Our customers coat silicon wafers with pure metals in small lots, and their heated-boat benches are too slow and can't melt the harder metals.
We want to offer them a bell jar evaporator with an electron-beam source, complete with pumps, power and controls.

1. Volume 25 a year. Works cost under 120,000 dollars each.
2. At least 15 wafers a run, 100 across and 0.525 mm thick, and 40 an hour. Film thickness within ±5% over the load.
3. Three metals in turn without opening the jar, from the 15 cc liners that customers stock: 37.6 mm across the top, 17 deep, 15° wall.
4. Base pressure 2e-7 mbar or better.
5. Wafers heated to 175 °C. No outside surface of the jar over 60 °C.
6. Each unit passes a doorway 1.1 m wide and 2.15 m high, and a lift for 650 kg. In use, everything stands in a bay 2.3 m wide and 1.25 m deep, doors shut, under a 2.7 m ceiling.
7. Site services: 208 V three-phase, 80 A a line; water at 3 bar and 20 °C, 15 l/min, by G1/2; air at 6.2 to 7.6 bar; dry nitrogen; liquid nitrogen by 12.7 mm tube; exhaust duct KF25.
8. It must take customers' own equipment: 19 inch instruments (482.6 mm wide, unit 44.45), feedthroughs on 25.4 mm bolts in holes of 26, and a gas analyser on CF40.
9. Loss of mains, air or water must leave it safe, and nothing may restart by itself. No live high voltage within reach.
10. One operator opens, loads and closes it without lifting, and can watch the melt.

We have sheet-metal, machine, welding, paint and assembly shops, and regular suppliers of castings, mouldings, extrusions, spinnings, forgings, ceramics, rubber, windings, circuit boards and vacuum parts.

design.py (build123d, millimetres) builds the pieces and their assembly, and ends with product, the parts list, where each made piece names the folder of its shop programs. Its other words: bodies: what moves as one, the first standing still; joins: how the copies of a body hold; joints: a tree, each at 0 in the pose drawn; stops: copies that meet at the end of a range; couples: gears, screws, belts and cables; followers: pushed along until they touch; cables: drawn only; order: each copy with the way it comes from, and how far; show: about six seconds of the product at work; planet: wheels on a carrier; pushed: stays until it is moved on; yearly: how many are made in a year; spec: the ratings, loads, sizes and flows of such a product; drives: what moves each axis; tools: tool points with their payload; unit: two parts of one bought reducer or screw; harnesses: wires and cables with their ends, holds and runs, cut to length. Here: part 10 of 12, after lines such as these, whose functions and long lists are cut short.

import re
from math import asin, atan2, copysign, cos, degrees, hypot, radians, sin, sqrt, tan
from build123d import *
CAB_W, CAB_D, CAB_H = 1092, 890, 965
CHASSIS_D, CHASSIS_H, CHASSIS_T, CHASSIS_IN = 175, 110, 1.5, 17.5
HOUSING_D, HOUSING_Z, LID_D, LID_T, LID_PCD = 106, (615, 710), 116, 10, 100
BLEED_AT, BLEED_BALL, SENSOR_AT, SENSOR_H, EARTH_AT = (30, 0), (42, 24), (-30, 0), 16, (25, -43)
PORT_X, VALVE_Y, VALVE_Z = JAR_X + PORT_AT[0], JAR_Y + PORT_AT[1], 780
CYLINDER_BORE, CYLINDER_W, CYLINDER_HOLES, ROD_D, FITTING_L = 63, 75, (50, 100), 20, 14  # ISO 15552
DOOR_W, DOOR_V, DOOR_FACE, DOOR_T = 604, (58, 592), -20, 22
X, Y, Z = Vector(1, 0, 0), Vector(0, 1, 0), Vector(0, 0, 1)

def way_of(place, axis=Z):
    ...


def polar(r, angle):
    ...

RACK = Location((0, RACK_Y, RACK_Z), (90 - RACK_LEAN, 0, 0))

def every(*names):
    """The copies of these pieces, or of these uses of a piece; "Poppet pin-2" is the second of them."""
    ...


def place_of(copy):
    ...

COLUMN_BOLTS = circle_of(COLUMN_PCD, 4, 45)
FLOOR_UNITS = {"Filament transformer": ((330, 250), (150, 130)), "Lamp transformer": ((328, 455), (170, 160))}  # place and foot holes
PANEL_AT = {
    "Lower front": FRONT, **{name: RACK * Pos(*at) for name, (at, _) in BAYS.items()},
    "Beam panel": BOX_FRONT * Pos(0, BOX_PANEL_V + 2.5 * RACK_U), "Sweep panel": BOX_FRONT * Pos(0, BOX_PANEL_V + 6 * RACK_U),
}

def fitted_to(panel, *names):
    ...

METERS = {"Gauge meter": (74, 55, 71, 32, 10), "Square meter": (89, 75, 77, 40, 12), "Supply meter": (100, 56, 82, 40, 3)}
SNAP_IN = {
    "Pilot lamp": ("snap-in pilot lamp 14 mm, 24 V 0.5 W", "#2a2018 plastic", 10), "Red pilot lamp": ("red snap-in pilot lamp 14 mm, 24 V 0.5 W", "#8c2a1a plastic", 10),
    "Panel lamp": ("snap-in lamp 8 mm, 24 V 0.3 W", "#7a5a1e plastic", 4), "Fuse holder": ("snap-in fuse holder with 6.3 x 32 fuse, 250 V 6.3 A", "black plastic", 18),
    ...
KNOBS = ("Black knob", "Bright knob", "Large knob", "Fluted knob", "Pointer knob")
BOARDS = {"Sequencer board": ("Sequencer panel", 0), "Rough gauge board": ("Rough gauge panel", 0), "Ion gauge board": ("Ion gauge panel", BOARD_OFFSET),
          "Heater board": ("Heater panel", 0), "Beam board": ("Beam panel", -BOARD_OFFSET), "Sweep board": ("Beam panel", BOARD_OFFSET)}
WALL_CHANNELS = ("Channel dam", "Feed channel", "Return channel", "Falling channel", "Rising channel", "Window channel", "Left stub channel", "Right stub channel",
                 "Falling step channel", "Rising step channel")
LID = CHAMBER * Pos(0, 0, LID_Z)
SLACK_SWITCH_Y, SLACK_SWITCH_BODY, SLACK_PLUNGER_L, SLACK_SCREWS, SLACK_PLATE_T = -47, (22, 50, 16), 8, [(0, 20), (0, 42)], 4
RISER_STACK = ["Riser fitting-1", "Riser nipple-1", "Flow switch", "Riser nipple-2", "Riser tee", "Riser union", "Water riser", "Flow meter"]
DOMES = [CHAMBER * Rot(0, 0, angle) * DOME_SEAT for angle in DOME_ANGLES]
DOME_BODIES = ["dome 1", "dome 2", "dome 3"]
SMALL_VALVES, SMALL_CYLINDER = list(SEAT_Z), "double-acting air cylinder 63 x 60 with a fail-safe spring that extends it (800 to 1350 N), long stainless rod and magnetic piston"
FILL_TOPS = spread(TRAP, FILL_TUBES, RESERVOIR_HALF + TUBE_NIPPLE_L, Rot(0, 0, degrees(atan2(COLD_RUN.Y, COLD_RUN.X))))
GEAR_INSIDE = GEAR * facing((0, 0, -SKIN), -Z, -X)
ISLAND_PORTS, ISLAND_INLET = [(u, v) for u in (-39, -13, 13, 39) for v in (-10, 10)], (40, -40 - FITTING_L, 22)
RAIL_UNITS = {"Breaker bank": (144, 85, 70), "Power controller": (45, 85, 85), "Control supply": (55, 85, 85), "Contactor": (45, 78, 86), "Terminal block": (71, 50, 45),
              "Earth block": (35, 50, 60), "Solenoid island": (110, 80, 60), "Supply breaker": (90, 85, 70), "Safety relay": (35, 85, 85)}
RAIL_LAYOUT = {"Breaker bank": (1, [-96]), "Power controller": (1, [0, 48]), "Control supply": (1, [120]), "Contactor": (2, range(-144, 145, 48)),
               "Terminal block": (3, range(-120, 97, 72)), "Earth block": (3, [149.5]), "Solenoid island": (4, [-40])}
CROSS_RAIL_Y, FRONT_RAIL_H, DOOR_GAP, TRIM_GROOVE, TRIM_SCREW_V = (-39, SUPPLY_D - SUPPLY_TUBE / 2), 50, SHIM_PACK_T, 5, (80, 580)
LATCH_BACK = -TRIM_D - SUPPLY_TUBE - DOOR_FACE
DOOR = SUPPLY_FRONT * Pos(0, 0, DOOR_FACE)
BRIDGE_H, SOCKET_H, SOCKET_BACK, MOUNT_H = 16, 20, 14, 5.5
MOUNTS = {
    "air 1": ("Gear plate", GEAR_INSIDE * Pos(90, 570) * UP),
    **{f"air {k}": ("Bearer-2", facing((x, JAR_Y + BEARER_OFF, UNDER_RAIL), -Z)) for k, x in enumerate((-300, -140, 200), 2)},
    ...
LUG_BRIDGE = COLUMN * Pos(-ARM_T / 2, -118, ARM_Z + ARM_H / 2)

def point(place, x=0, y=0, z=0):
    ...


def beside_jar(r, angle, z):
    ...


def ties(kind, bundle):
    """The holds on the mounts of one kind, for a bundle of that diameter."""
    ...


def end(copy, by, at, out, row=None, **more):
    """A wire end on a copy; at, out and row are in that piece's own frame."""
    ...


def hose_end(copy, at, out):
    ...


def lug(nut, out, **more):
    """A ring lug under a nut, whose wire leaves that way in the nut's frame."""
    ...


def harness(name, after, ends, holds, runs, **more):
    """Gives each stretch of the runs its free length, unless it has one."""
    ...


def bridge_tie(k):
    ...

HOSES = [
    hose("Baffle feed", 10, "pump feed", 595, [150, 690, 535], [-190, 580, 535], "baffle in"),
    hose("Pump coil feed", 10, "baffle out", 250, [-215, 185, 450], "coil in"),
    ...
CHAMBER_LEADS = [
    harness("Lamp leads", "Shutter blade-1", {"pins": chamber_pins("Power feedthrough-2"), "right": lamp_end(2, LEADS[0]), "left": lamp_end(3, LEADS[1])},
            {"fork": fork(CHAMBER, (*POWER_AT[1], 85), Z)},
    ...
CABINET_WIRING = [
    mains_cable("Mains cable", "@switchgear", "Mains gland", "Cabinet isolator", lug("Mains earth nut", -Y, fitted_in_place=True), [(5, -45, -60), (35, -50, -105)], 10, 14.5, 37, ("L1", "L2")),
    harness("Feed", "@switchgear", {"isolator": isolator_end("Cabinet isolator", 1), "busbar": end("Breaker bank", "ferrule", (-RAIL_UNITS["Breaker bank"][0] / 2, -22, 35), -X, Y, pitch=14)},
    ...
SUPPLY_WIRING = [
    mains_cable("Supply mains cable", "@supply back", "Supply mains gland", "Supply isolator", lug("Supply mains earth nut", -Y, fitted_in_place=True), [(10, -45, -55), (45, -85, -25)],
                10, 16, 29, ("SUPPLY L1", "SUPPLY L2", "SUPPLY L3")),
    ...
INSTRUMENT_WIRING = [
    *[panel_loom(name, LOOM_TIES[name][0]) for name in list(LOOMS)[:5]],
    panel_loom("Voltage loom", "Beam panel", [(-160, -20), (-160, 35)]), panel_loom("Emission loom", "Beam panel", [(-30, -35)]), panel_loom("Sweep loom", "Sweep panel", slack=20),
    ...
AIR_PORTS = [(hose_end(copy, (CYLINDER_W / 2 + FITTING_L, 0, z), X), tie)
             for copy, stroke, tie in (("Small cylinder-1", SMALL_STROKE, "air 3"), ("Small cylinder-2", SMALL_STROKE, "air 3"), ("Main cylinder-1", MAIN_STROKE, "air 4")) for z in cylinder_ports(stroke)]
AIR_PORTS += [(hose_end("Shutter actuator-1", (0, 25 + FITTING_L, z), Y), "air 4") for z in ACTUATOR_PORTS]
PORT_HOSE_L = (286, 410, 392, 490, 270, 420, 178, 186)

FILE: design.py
# Supplies: the cabinet takes 208 V 37 A by its mains cable and isolator; the supply cabinet three-phase 208 V 29 A by its own. The control supply gives 24 V 4 A,
# the lamp transformer 240 V 8.3 A, the filament transformer 12 V 70 A, and the supply cabinet -10 kV 0.8 A.
# Switchgear: breakers 1 to 3 feed the three rocker breakers and the contactors of vane pump, diffusion pump and lamps; breaker 4 feeds three pairs of fuses, for the filament,
# the hoist, and the control supply with the rate controller. Stop button, key and the self-holding K run lie in the 24 V of all coils, so no contactor's load restarts
# until the key is turned to START; low air drops K run too. The hoist's two contactors lock each other out, and the slack switch lies in the coil of K lower.
# Floor: vane pump (9 A), lamp transformer (10 A) and filament transformer (4.2 A), the last two through power controllers; the hatch's interlock and the fan (24 V, 0.2 A).
# Diffusion pump cable: boiler heater (10.6 A). Lamp cable and lamp leads: two quartz lamps. Filament cables: the emitter, by the high-voltage feedthroughs.
# Overhead: hoist motor with brake and limit switches (1.6 A), rate controller (0.5 A) and the jar's flow switch; gun flow lead: the gun's flow switch and the air pressure switch. Crystal cable: sensor to rate controller.
# Both flow switches, the hatch and the terminal guard's lid lie in series (GUN READY). Supply: two door switches and a safety relay work the two supply contactors and the dump relay;
# a 10 A breaker and two fuses feed the regulator tube, the fan (0.2 A) and the rail supply. BEAM PERMIT also needs high vacuum, the main valve open, and the jar not at air.
# Gun cable: -10 kV to the filament transformer's centre tap, and the beam's return from the baseplate to the regulator tube's cathode.
# Crown: planetary motor (24 V, 0.7 A), jar earth, thermostat and slack switch, to the crown socket, with a hanging loop for the hoist's stroke.
# Rack: 24 V 3.5 A from behind K run to the sequencer board, and from there to the gauge and heater boards. The sequencer works the solenoid island (4 x 0.05 A),
# the vent valve (0.35 A), the pump's vent valve (0.2 A) and the coils of the diffusion pump's and the hoist's contactors, by six reed switches, the atmosphere switch and the gauges' set points.
# The rate controller's contact works the shutter, and its 0 to 10 V sets the emission. The rough gauge board heats and reads both thermocouple tubes (0.17 A each).
# The heater board drives the planetary motor, and sets the lamps by the baseplate's thermocouple; the jar's thermostat lies in their contactor's coil.
# Ion gauges: filament (2 V 2.2 A), grid (170 V 1 mA) and collector of each tube.
# Box cable: 24 V 3.8 A from the supply cabinet's own rail supply to the beam and sweep boards; contactor, grid, emission, kilovolts, and the control box's earth.
# Link cable: the two sweep currents (12 V 3 A) for the feedthrough, and interlocks and set points between sequencer and beam board. Looms: each panel's controls to its board.
# Air: the roughing, foreline and main cylinders and the shutter actuator (6.2 bar), two hoses each from the solenoid island.
HARNESSES = [
    {"name": "Crown",
     "ends": {"motor": end("Planetary motor", "lead", (98, 0, -20), X),
              "probe": {"on": "Jar thermostat-1", "by": "lead", "at": point(LID, *SENSOR_AT, LID_T + SENSOR_H), "out": [0, 0, 1]},
              "earth": lug("Jar earth nut", Vector(*polar(1, -30))),
              "slack": end("Slack switch", "lead", (SLACK_SWITCH_BODY[0] / 2, SLACK_SWITCH_BODY[1], SLACK_SWITCH_BODY[2] / 2), X),
              "plug": end("Crown socket", "M23 12", (0, 0, SOCKET_H), Z, X, keyed="insert coded for the crown cable")},
     "holds": {"jar": bridge_tie(1), "lug": {"tie": every("Lug bridge")[0], "at": point(LUG_BRIDGE, BRIDGE_H + 2), "along": [0, 0, 1]}},
     "runs": [["motor", 352, beside_jar(195, 42, 630), beside_jar(258, 40, 570), "jar"],
              ["earth", 530, beside_jar(165, -25, 630), beside_jar(245, 20, 580), beside_jar(275, 35, 510), "jar"],
              ["probe", 990, beside_jar(35, -85, 760), beside_jar(115, -35, 685), beside_jar(245, -48, 590), beside_jar(272, -47, 475),
               beside_jar(272, -36, 405), beside_jar(272, -8, 375), beside_jar(275, 28, 460), "jar"],
              ["slack", 180, [416, 590, 1115], "lug", 315, beside_jar(282, 49, 420), beside_jar(282, 44, 462), "jar"],
              {"via": ["jar", 1660, [556, 560, 970], [585, 580, 700], [590, 590, 330], [615, 670, 235], [650, 750, 330], [665, 765, 540], "plug"], "cover": "olive sleeve"}],
     "wires": [["PE", "earth.1", "plug.3", "1.5 mm2 green-yellow flex"]],
     "cables": [{"kind": "2x0.75 flexible cable", "d": 5.6, "from": "motor", "to": "plug", "cores": [["PLANET+", "1", "1", "brown", 0.7], ["PLANET-", "2", "2", "blue", 0.7]]},
                {"kind": "2x0.25 flexible cable", "d": 3.6, "from": "probe", "to": "plug", "cores": [["HEAT 1", "1", "4", "brown", 0.2], ["HEAT 2", "2", "5", "white", 0.2]]},
                {"kind": "2x0.25 flexible cable", "d": 3.6, "from": "slack", "to": "plug", "cores": [["DOWN", "1", "6", "brown", 0.2], ["JAR HANGS", "2", "7", "white", 0.2]]}]},
    harness("Air", "Flow meter-1",
            {**{f"valve {k}": hose_end("Solenoid island-1", (*at, RAIL_UNITS["Solenoid island"][2] + FITTING_L), Z) for k, at in enumerate(ISLAND_PORTS)},
             **{f"port {k}": port for k, (port, _) in enumerate(AIR_PORTS)}},
            ties("air", 20),
            [*[[f"valve {k}", point(place_of("Solenoid island"), 0.8 * u, 45, 112 - v), point(GEAR_INSIDE, 90 + u / 4, 450, 50 - v), "air 1"] for k, (u, v) in enumerate(ISLAND_PORTS)],
             {"via": ["air 1", [-415, 565, 800], "air 2", "air 3", "air 4"], "cover": "ties"},
             *[[tie, length, f"port {k}"] for k, ((_, tie), length) in enumerate(zip(AIR_PORTS, PORT_HOSE_L))]],
            cables=[{"kind": "PU hose 6x4", "d": 6, "from": f"valve {k}", "to": f"port {k}"} for k in range(len(AIR_PORTS))]),
    *CABINET_WIRING,
    *SUPPLY_WIRING,
    *INSTRUMENT_WIRING,
    *HOSES,
    *CHAMBER_LEADS,
]

# ---------------------------------------------------------------- order of assembly


def put(*names, way=Z, travel=100):
    """One step: these pieces, copies or groups come from one way."""
    return [{"put": every(*names), "from": list(way), "travel": travel}]


def lead(*names, path):
    """One step along several straight moves, from its place outward."""
    return [{"put": every(*names), "path": [list(move) for move in path]}]


def each(*names, axis=Z, travel=60):
    """Piece after piece, each copy along its own axis; copies that come the same way share a step."""
    steps = {}
    for name in names:
        for copy in every(name):
            way = tuple(round(v, 6) + 0 for v in way_of(place_of(copy), axis))
            steps.setdefault((name.rsplit("-", 1)[0], way), {"put": [], "from": list(way), "travel": travel})["put"].append(copy)
    return list(steps.values())


def with_nuts(*uses):
    return each(*uses, *[f"{use} nut" for use in uses], travel=40)


def mounts_on(*bases):
    """Sticks on the tie mounts of these pieces."""
    return sum((each(copy, travel=20) for copy, (base, _) in zip(every("Tie mount"), MOUNTS.values()) if base in bases or base.split("-")[0] in bases), [])


def singly(name, travel):
    return sum((each(copy, travel=travel) for copy in every(name)), [])


def front_and_back(bolts, middle_y, path):
    """A ring of bolts, each half brought in from its own side; path gives the moves for that side's way."""
    return sum((lead(*[copy for copy in bolts if s * (place_of(copy).position.Y - middle_y) > 0], path=path(s * Y)) for s in (-1, 1)), [])


def clamp_steps(listed, axis, travel):
    """Clamp halves or their screws; those that face the manifold are passed in under it."""
    under = {0: (50, 200, Y), 1: (50, 160, Y), 9: (90, 130, Y), 11: (90, 130, Y), 15: (40, 150, -Y)}  # out, down, away
    ways = [way_of(place_of(copy), axis) for copy in listed]
    return sum((lead(copy, path=[way * under[k][0], -Z * under[k][1], under[k][2] * 500] if k in under else [way * travel]) for k, (copy, way) in enumerate(zip(listed, ways))), [])


def group(name, *steps):
    return [{"group": name, "steps": sum(steps, [])}]


def share(name, k, of):
    """The k-th of several equal lots of a piece's copies."""
    listed = every(name)
    return listed[k * len(listed) // of : (k + 1) * len(listed) // of]


def fitted_panel(panel, *more):
    """A panel with its chassis and controls, built aside."""
    def on(*names):
        return fitted_to(panel, *names)

    meters = [copy for name in METERS for case in on(name) for copy in (case, case.replace("-", " dial-"))]
    from_behind = on("Potentiometer", "Selector switch", "Toggle switch")
    return group(
        panel, put(panel), each(*on("Wide chassis", "Half chassis"), axis=-Y),
        lead(*from_behind, path=[way_of(PANEL_AT[panel], -40 * Z), way_of(PANEL_AT[panel], 250 * Y)]) if from_behind else [],
        each(*on("Bush nut", *KNOBS, "Key switch", "Stop button", "Barrel nut", *[name for name in SNAP_IN if name not in METERS])),
        put(*meters, way=way_of(PANEL_AT[panel])) if meters else [], *more, mounts_on(panel, *on("Wide chassis", "Half chassis")),
        *[each(f"{board} standoff", axis=-Z, travel=20) + each(board, travel=CHASSIS_H) for board, (at, _) in BOARDS.items() if at == panel],
    ) + put("@" + panel, way=way_of(PANEL_AT[panel]), travel=260)


FRAME_STEPS = [
    put("Base rail"), put("Skid foot", way=-Z), put("Base side rail"), put("Floor rail"), group("floor", put("Floor plate"), each("Pump nut")), put("@floor"), put("Corner post"), put("Index rail", way=X), put("Top side rail"),
    put("Top rear rail", "Bearer"), put("Hoist plate"), each("Motor pillar", "Panel standoff"), put("Right cheek", "Left cheek", way=-Y), put("Index bush", way=X),
    mounts_on("Floor plate", "Base side rail", "Corner post", "Top side rail", "Top rear rail", "Bearer"),
    group("switchgear", put("Gear plate"), with_nuts("Mains earth", "Feed earth", "Mains gland", "Feed gland"), mounts_on("Gear plate"),
          each("Cabinet isolator", "Cabinet isolator screw", "Gear rail", "Gear rail screw", "Wiring duct", "Duct screw", *[f"Gear {name}" for name in RAIL_LAYOUT], travel=80)),
    put("@switchgear", way=X, travel=300), each("Gear plate screw"),
    each("Cabinet fan", "Fan screw"), put(*FLOOR_UNITS, travel=200), lead("Transformer screw", path=[Z * 280, X * 400]),
    group("receiver", put("Air receiver"), each("Receiver fitting")), lead("@receiver", path=[Z * 20, X * 150, Y * 500]), lead("Receiver screw", path=[Z * 300, X * 200, Y * 500]),
    lead("Vane pump", path=[Z * 10, Y * 500]), lead("Pump bolt", path=[Z * 350, Y * 500]),
    group("tray", put("Drip tray"), put("Tray end-1", way=-X), put("Tray end-2", way=X), put("Tray drain", way=-Z)),
    lead("@tray", path=[Z * 300, -Y * 800]), lead("Tray screw", path=[Z * 30, -Y * 110, -X * 30, -Y * 500]),
]
STACK_STEPS = [
    group("baseplate", put("Baseplate"), with_nuts("Baseplate earth")), put("@baseplate"), each("Baseplate bolt"), put("Baseplate seal"),
    put("Shutter feedthrough", "Shutter shaft", travel=200), put("Water union", "Turret shaft", travel=200), each(*every("Baseplate nut")[:2], travel=130),
    *[put(*unit, travel=200) for unit in zip(every("High voltage feedthrough"), every("Feedthrough conductor"))], each(*every("Baseplate nut")[2:4], travel=130),
    put("Water feedthrough", "Thermocouple", "Power feedthrough", "Crystal sensor", travel=200), each(*every("Baseplate nut")[4:], travel=130), put("Shutter actuator", "Shutter actuator hub", way=-Z),
    each("Gun lead nut"), each("Union seal", axis=-Z, travel=130), group("collar", put("Water collar"), each("Large hose fitting-5", "Large hose fitting-6")), put("@collar", way=-Z, travel=130), each("Collar set screw", travel=25),
    group("guard", put("Terminal guard"), each("Guard switch bracket", axis=-Z), each("Guard switch"), with_nuts("Guard gland 1", "Guard gland 2")),
    put("@guard", way=-Z, travel=200), *[lead(copy, path=[Y * 14, aside, -Z * 300]) for copy, aside in zip(every("Guard screw"), (-Z * 30, Y * 25 + X * 18))],
    group("main valve", put("Valve body"), each("Valve neck", "Neck flange", "Body flange", "Valve end wall", "Roughing branch", "Gauge port-1", "Gauge port-2", "Gauge port-4"), put("Roughing flange", way=Y),
          each("Atmosphere switch", "Main rod seal"), put("Main cylinder", "Main cylinder rod", way=X, travel=300), each("Main cylinder screw", travel=320),
          group("main plate", put("Main valve plate"), each("Main plate seal")), put("@main plate", way=-X), lead("Main plate pin", path=[Z * 50, X * 100, Z * 300]), each("Neck seal", "Seat seal")),
    lead("@main valve", path=[-Z * 5, -X * 60, -Z * 230, -Y * 700]), lead(every("Neck bolt")[-1], path=[-Z * 28, X * 25, -Z * 50, X * 92, Y * 600]),
    front_and_back(every("Neck bolt")[:-1], VALVE_Y, lambda out: [-Z * 28, out * 40, -Z * 20 - X * (25 if out.Y < 0 else 0), out * 250, -Z * 20, out * 350]),
    each("Crystal union", travel=150),
    group("reservoir", put("Reservoir wall"), put("Reservoir bottom", way=-Z), each("Reservoir top", "Fill tube", "Trap lid")),
    group("trap", put("Trap body"), each("Trap branch", "Seat plate", "Gauge port-3", "Analyser port"), put("Trap flange", way=-Z), put("@reservoir", travel=260), mounts_on("Trap flange"),
          each("Analyser gasket"), put("Analyser blank", way=-X), each("Analyser bolt")),
    lead("@trap", path=[-X * 10, -Z * 20]), front_and_back(every("Seat bolt"), VALVE_Y, lambda out: [-X * 33, out * 600]),
    group("baffle", put("Baffle ring"), put("Baffle tube", way=Y, travel=350)),
    group("pump", put("Diffusion pump"), put("ISO ring-2"), put("@baffle"), put("ISO ring-1")),
    lead("@pump", path=[-Z * 8, -Y * 600]), front_and_back(every("Stack bolt"), VALVE_Y, lambda out: [-Z * 85, out * 130, X * 60, out * 500]),
    each("KF40 ring-3", travel=20), lead("Foreline hose", path=[Z * 5, Y * 160, Z * 120, Y * 400]), put("KF40 ring-1", way=Y, travel=500),
    *[step for k, valve in enumerate(SMALL_VALVES, 1) for step in (
        group(valve, put(f"Valve bonnet-{k}"), each(f"Small rod seal-{k}"), put(f"Small cylinder-{k}", f"Small cylinder rod-{k}", way=Y, travel=160),
              each(*share("Small cylinder screw", k - 1, 2), travel=220), put(f"Valve poppet-{k}", way=-Y), each(f"Poppet pin-{k}", f"Poppet seal-{k}")),)],
    group("manifold", put("Manifold block"), each("Manifold seal", "Bonnet seal", "Hose adapter", "Adapter bolt"), *[put("@" + valve, way=Y, travel=160) for valve in SMALL_VALVES], each("Bonnet bolt", travel=220)),
    put("@manifold", way=Y, travel=450), each("Manifold bolt", travel=27),
    each("KF25 ring", travel=20), each("Rough gauge", "Vent valve", "Ion gauge", axis=-Z, travel=20),
    each("KF40 ring-2", "KF40 ring-4", travel=20), put("Pump bellows", way=Y, travel=400), clamp_steps(every("KF40 clamp", "KF25 clamp"), Y, 30), clamp_steps(every("KF clamp screw"), Z, 22),
    each("Foreline gauge", "Pump vent valve", "Cooling elbow", "Cold elbow", travel=25), lead("Cold line", path=[way_of(FILL_TOPS[0], X * 14), -Z * 21, Y * 200, -Z * 20, Y * 500]),
    [{"put": every("Lagging"), "in_place": "wound"}], put("Port screen"),
]
GUN_STEPS = [
    put("Top cover", travel=300), put("Top grommet"),
    group("turret", put("Turret base"), put("Water spreader"), put("Water lance", travel=240), put("Hub seal", way=-Z, travel=200),
          each("Turret seal", "Turret", "Turret screw", "Pocket liner", "Charge")),
    group("emitter", put("Emitter bar"), each("Cathode shim", "Cathode block", "Filament lead", "Cathode bush", "Cathode screw", travel=110), put("Beam former"),
          each("Former screw", "Filament", "Filament clamp", "Filament screw", travel=110)),
    group("gun body", put("Gun body"), put("Gun base", way=-Z), put("Gun water tube", way=-Z)),
    group("gun", put("@gun body"), put("Turret bush"), put("@turret", travel=240), each("Insulator shield", "Emitter insulator", travel=130),
          put("@emitter", way=-Y, travel=150), each("Emitter screw", "Anode", "Anode screw", travel=150), put("Gun magnet"), put("Pole plate-1", way=-X), put("Pole plate-2", way=X), put("Sweep coil"), put("Gun cover"),
          each("Gun cover screw", travel=100), each("Pole screw", "Pole tip", "Pole tip screw")),
    each("Gun leg"), put("@gun", travel=320), each("Gun leg screw", "Terminal screw", "Turret clamp", "Turret clamp screw"),
    put("Index coupling-1", way=-Z, travel=250), each("Upright index shaft", "Index coupling-2", axis=-Z, travel=200),
    lead("Mitre gearbox", "Gearbox shaft", path=[-Z * 100, X * 400]), each("Gearbox screw"), put("Index coupling-3", way=X), put("Detent disc", way=-X), put("Knob shaft", way=X, travel=320),
    each("Coupling set screw", travel=20), lead("Detent set screw", path=[Y * 30, -Z * 60, X * 200]), put("Ball plunger", "Plunger ball", way=X),
]
# A dome's spindle is pressed into its first bearing while a tubular anvil backs the inner ring through the hub's open end.
# The second bearing is then pressed by both rings at once, with hub and spindle on a stepped anvil, so no force passes the balls.
DOME_BEARING_STEPS = [put(outer, inner, way=way_of(place_of(outer)), travel=30) for outer, inner in zip(every("Dome bearing outer"), every("Dome bearing inner"))]
FIXTURE_STEPS = [
    each("Deck post"),
    group("track", put("Shield deck"), each("Track post", "Track ring"), each("Lamp reflector", axis=-Y), each("Reflector screw", "Lamp holder"),
          each("Quartz lamp-1", travel=200), each("Quartz lamp-2", axis=-Z, travel=200), each("Periscope", axis=-X), singly("Periscope screw", 15)),
    put("@track", travel=200), singly("Deck screw", 18), [{"put": every("Lead beads"), "in_place": "threaded"}],
    each("Shutter post", "Shutter set screw", "Shutter blade", "Shutter screw"),
    *[group(dome, put(f"Wafer dome-{k + 1}"), each(*[copy for name in ("Wafer", "Clip finger", "Clip spring", "Clip post") for copy in share(name, k, 3)], travel=30)) for k, dome in enumerate(DOME_BODIES)],
    group("planetary", put("Carrier hub"), each("Carrier arm", "Dome hub", axis=X), put("Drive pin", "Pilot cup"),
          *DOME_BEARING_STEPS[::2], each("Dome spindle", axis=-Z), *DOME_BEARING_STEPS[1::2],
          each("Spindle nut", "Spindle lock nut"), each("Dome shims", axis=-Z), *[put("@" + dome, way=way_of(place, -Z), travel=8) for dome, place in zip(DOME_BODIES, DOMES)], each("Dome nut")),
    put("@planetary"),
]
JAR_STEPS = [
    each("Guide sole plate", "Sole plate screw"), group("guide", put("Guide foot"), put("Guide rod")), put("@guide", way=-X, travel=200), each("Guide foot screw"),
    group("column", put("Column foot"), put("Hoist column"), each("Cable bridge-4", "Riser stay", axis=X)), put("@column"),
    *[lead(bolt, path=[Z * 40, X * copysign(60, x), Z * 1000]) for bolt, (x, _) in zip(every("Column bolt"), COLUMN_BOLTS)],
    group("jar", put("Jar shell"), put("Jar foot ring", way=-Z), each("Jar head", "Viewport tube", "Viewport flange", *WALL_CHANNELS), put("Hoist lug", way=Y),
          each("Guide lug", *every("Cable bridge")[:3], "Lug bridge", axis=X), each("Inner head channel", "Outer head channel", "Water boss", "Crown housing"), put("Lifting lug"), put("Crown flange"), put("Motor shelf", way=Y),
          each("Guide bush", "Water elbow", "Number plate", "Viewport seal", "Viewport glass", "Viewport ring", "Viewport screw", "Lid seal"), put("Jar gasket", way=-Z),
          group("lid", put("Crown lid"), put("Bleed stub"), with_nuts("Jar earth"), put("Bleed valve", "Bleed lever", "Bleed grip"), put("Jar thermostat"), put("Crown feedthrough seal", way=-Z),
                put("Crown feedthrough", "Crown shaft", way=-Z), each("Crown nut")),
          put("@lid", travel=200), each("Lid screw", travel=18), put("Drive dog", way=-Z, travel=650), each("Dog set screw"),
          put("Planetary motor", "Planetary motor shaft", way=Y, travel=200), each("Planetary motor screw", "Drive pulley"), each("Pulley set screw", travel=10),
          [{"put": every("Drive belt"), "in_place": "wound"}]),
    put("@jar", travel=1000),
    group("carriage", put("Hoist carriage"), put("Hoist arm", "Grease nipple", way=-Y), put("Slack switch plate", way=X), each("Carriage band", axis=-Z),
          put("Lead screw", "Lead nut", way=-Z, travel=900), each("Keeper screw", "Nut key"), put("Screw bearing outer-1", "Screw bearing inner-1", way=-Z)),
    put("@carriage", travel=1000), each("Arm bolt"), each("Slack switch", "Slack switch screw", travel=30),
    group("cap", put("Column cap"), put("Screw bearing outer-2", "Screw bearing inner-2", way=-Z)), put("@cap"), each("Column cap screw"),
    put("Hoist coupling", way=-Z), put("Hoist motor", "Hoist motor shaft", way=-Z, travel=60), lead("Hoist motor bolt", path=[-Z * 300, X * 300]), each("Hoist set screw"),
    lead("Riser fitting", path=[Z * 50, X * 200]), put("Return riser", travel=350), group("riser", *[put(name) for name in RISER_STACK[1:-1]]),
    lead("@riser", path=[Z * 20, way_of(place_of("Riser stay-1"), 60 * X), X * 100]), put("Flow meter"), each("Return union", "Small hose fitting-7"),
]
SERVICE_STEPS = [
    put("Exhaust hose", travel=40),
    group("services", put("Service plate"), each("Water manifold", "Water manifold screw", "Gallery plug"), *[put(*cock, way=-Y) for cock in zip(every("Water cock"), every("Cock plug"))],
          each("Gun flow switch", "Air regulator", "Nitrogen regulator", "Regulator screw", *every("Large hose fitting")[:4], *every("Small hose fitting")[:6],
               "Exhaust bulkhead", "Exhaust nut", "Cold bulkhead", "Bulkhead nut")),
    put("@services", way=Y, travel=200), each("Service plate screw"),
]
COVER_STEPS = [
    each("Reed switch", axis=X, travel=25), mounts_on("Seat plate", "Manifold block", "Valve end wall", "Main cylinder"),
    put("Lacing bar", way=-X, travel=CAB_W), *[lead(copy, path=[Y * 20, Z * 100, X * side * 300]) for copy, side in zip(every("Lacing bar screw"), (-1, 1))],
    group("service panel", put("Service panel"), with_nuts("Crown socket", "Link socket", "Gun cable gland"), mounts_on("Service panel")),
    put("@service panel", way=X), put("Guard lid", way=-Y), each("Guard lid screw"),
    put("Fascia", way=-Y), each("Fascia screw"), *[fitted_panel(panel) for panel in ("Ion gauge panel", "Rough gauge panel", "Sequencer panel", "Heater panel")], each("Switch row screw", "Blank panel"),
    put("Rate controller", "Controller screen", "Controller keys", "Controller keypad", way=way_of(RACK), travel=260), each("Rack screw"),
    fitted_panel("Lower front", each("Hatch switch bracket", axis=-Z), each("Hatch switch"), with_nuts("Front earth")), each("Lower front screw"),
    each("Service panel screw", "Right upper panel", "Right cover screw", "Index knob", "Knob set screw"),
]
CLOSING_STEPS = [
    each("Supply top", "Supply top screw"), put("@control box"),
    each("Hatch", "Hatch screw", "Rear panel", "Rear cover screw", "Left upper panel", "Left lower panel", "Left cover screw", "Spare key"),
]
DOOR_HOOK = DOOR * Pos(0, DOOR_V[1] + DOOR_GAP, LATCH_BACK)
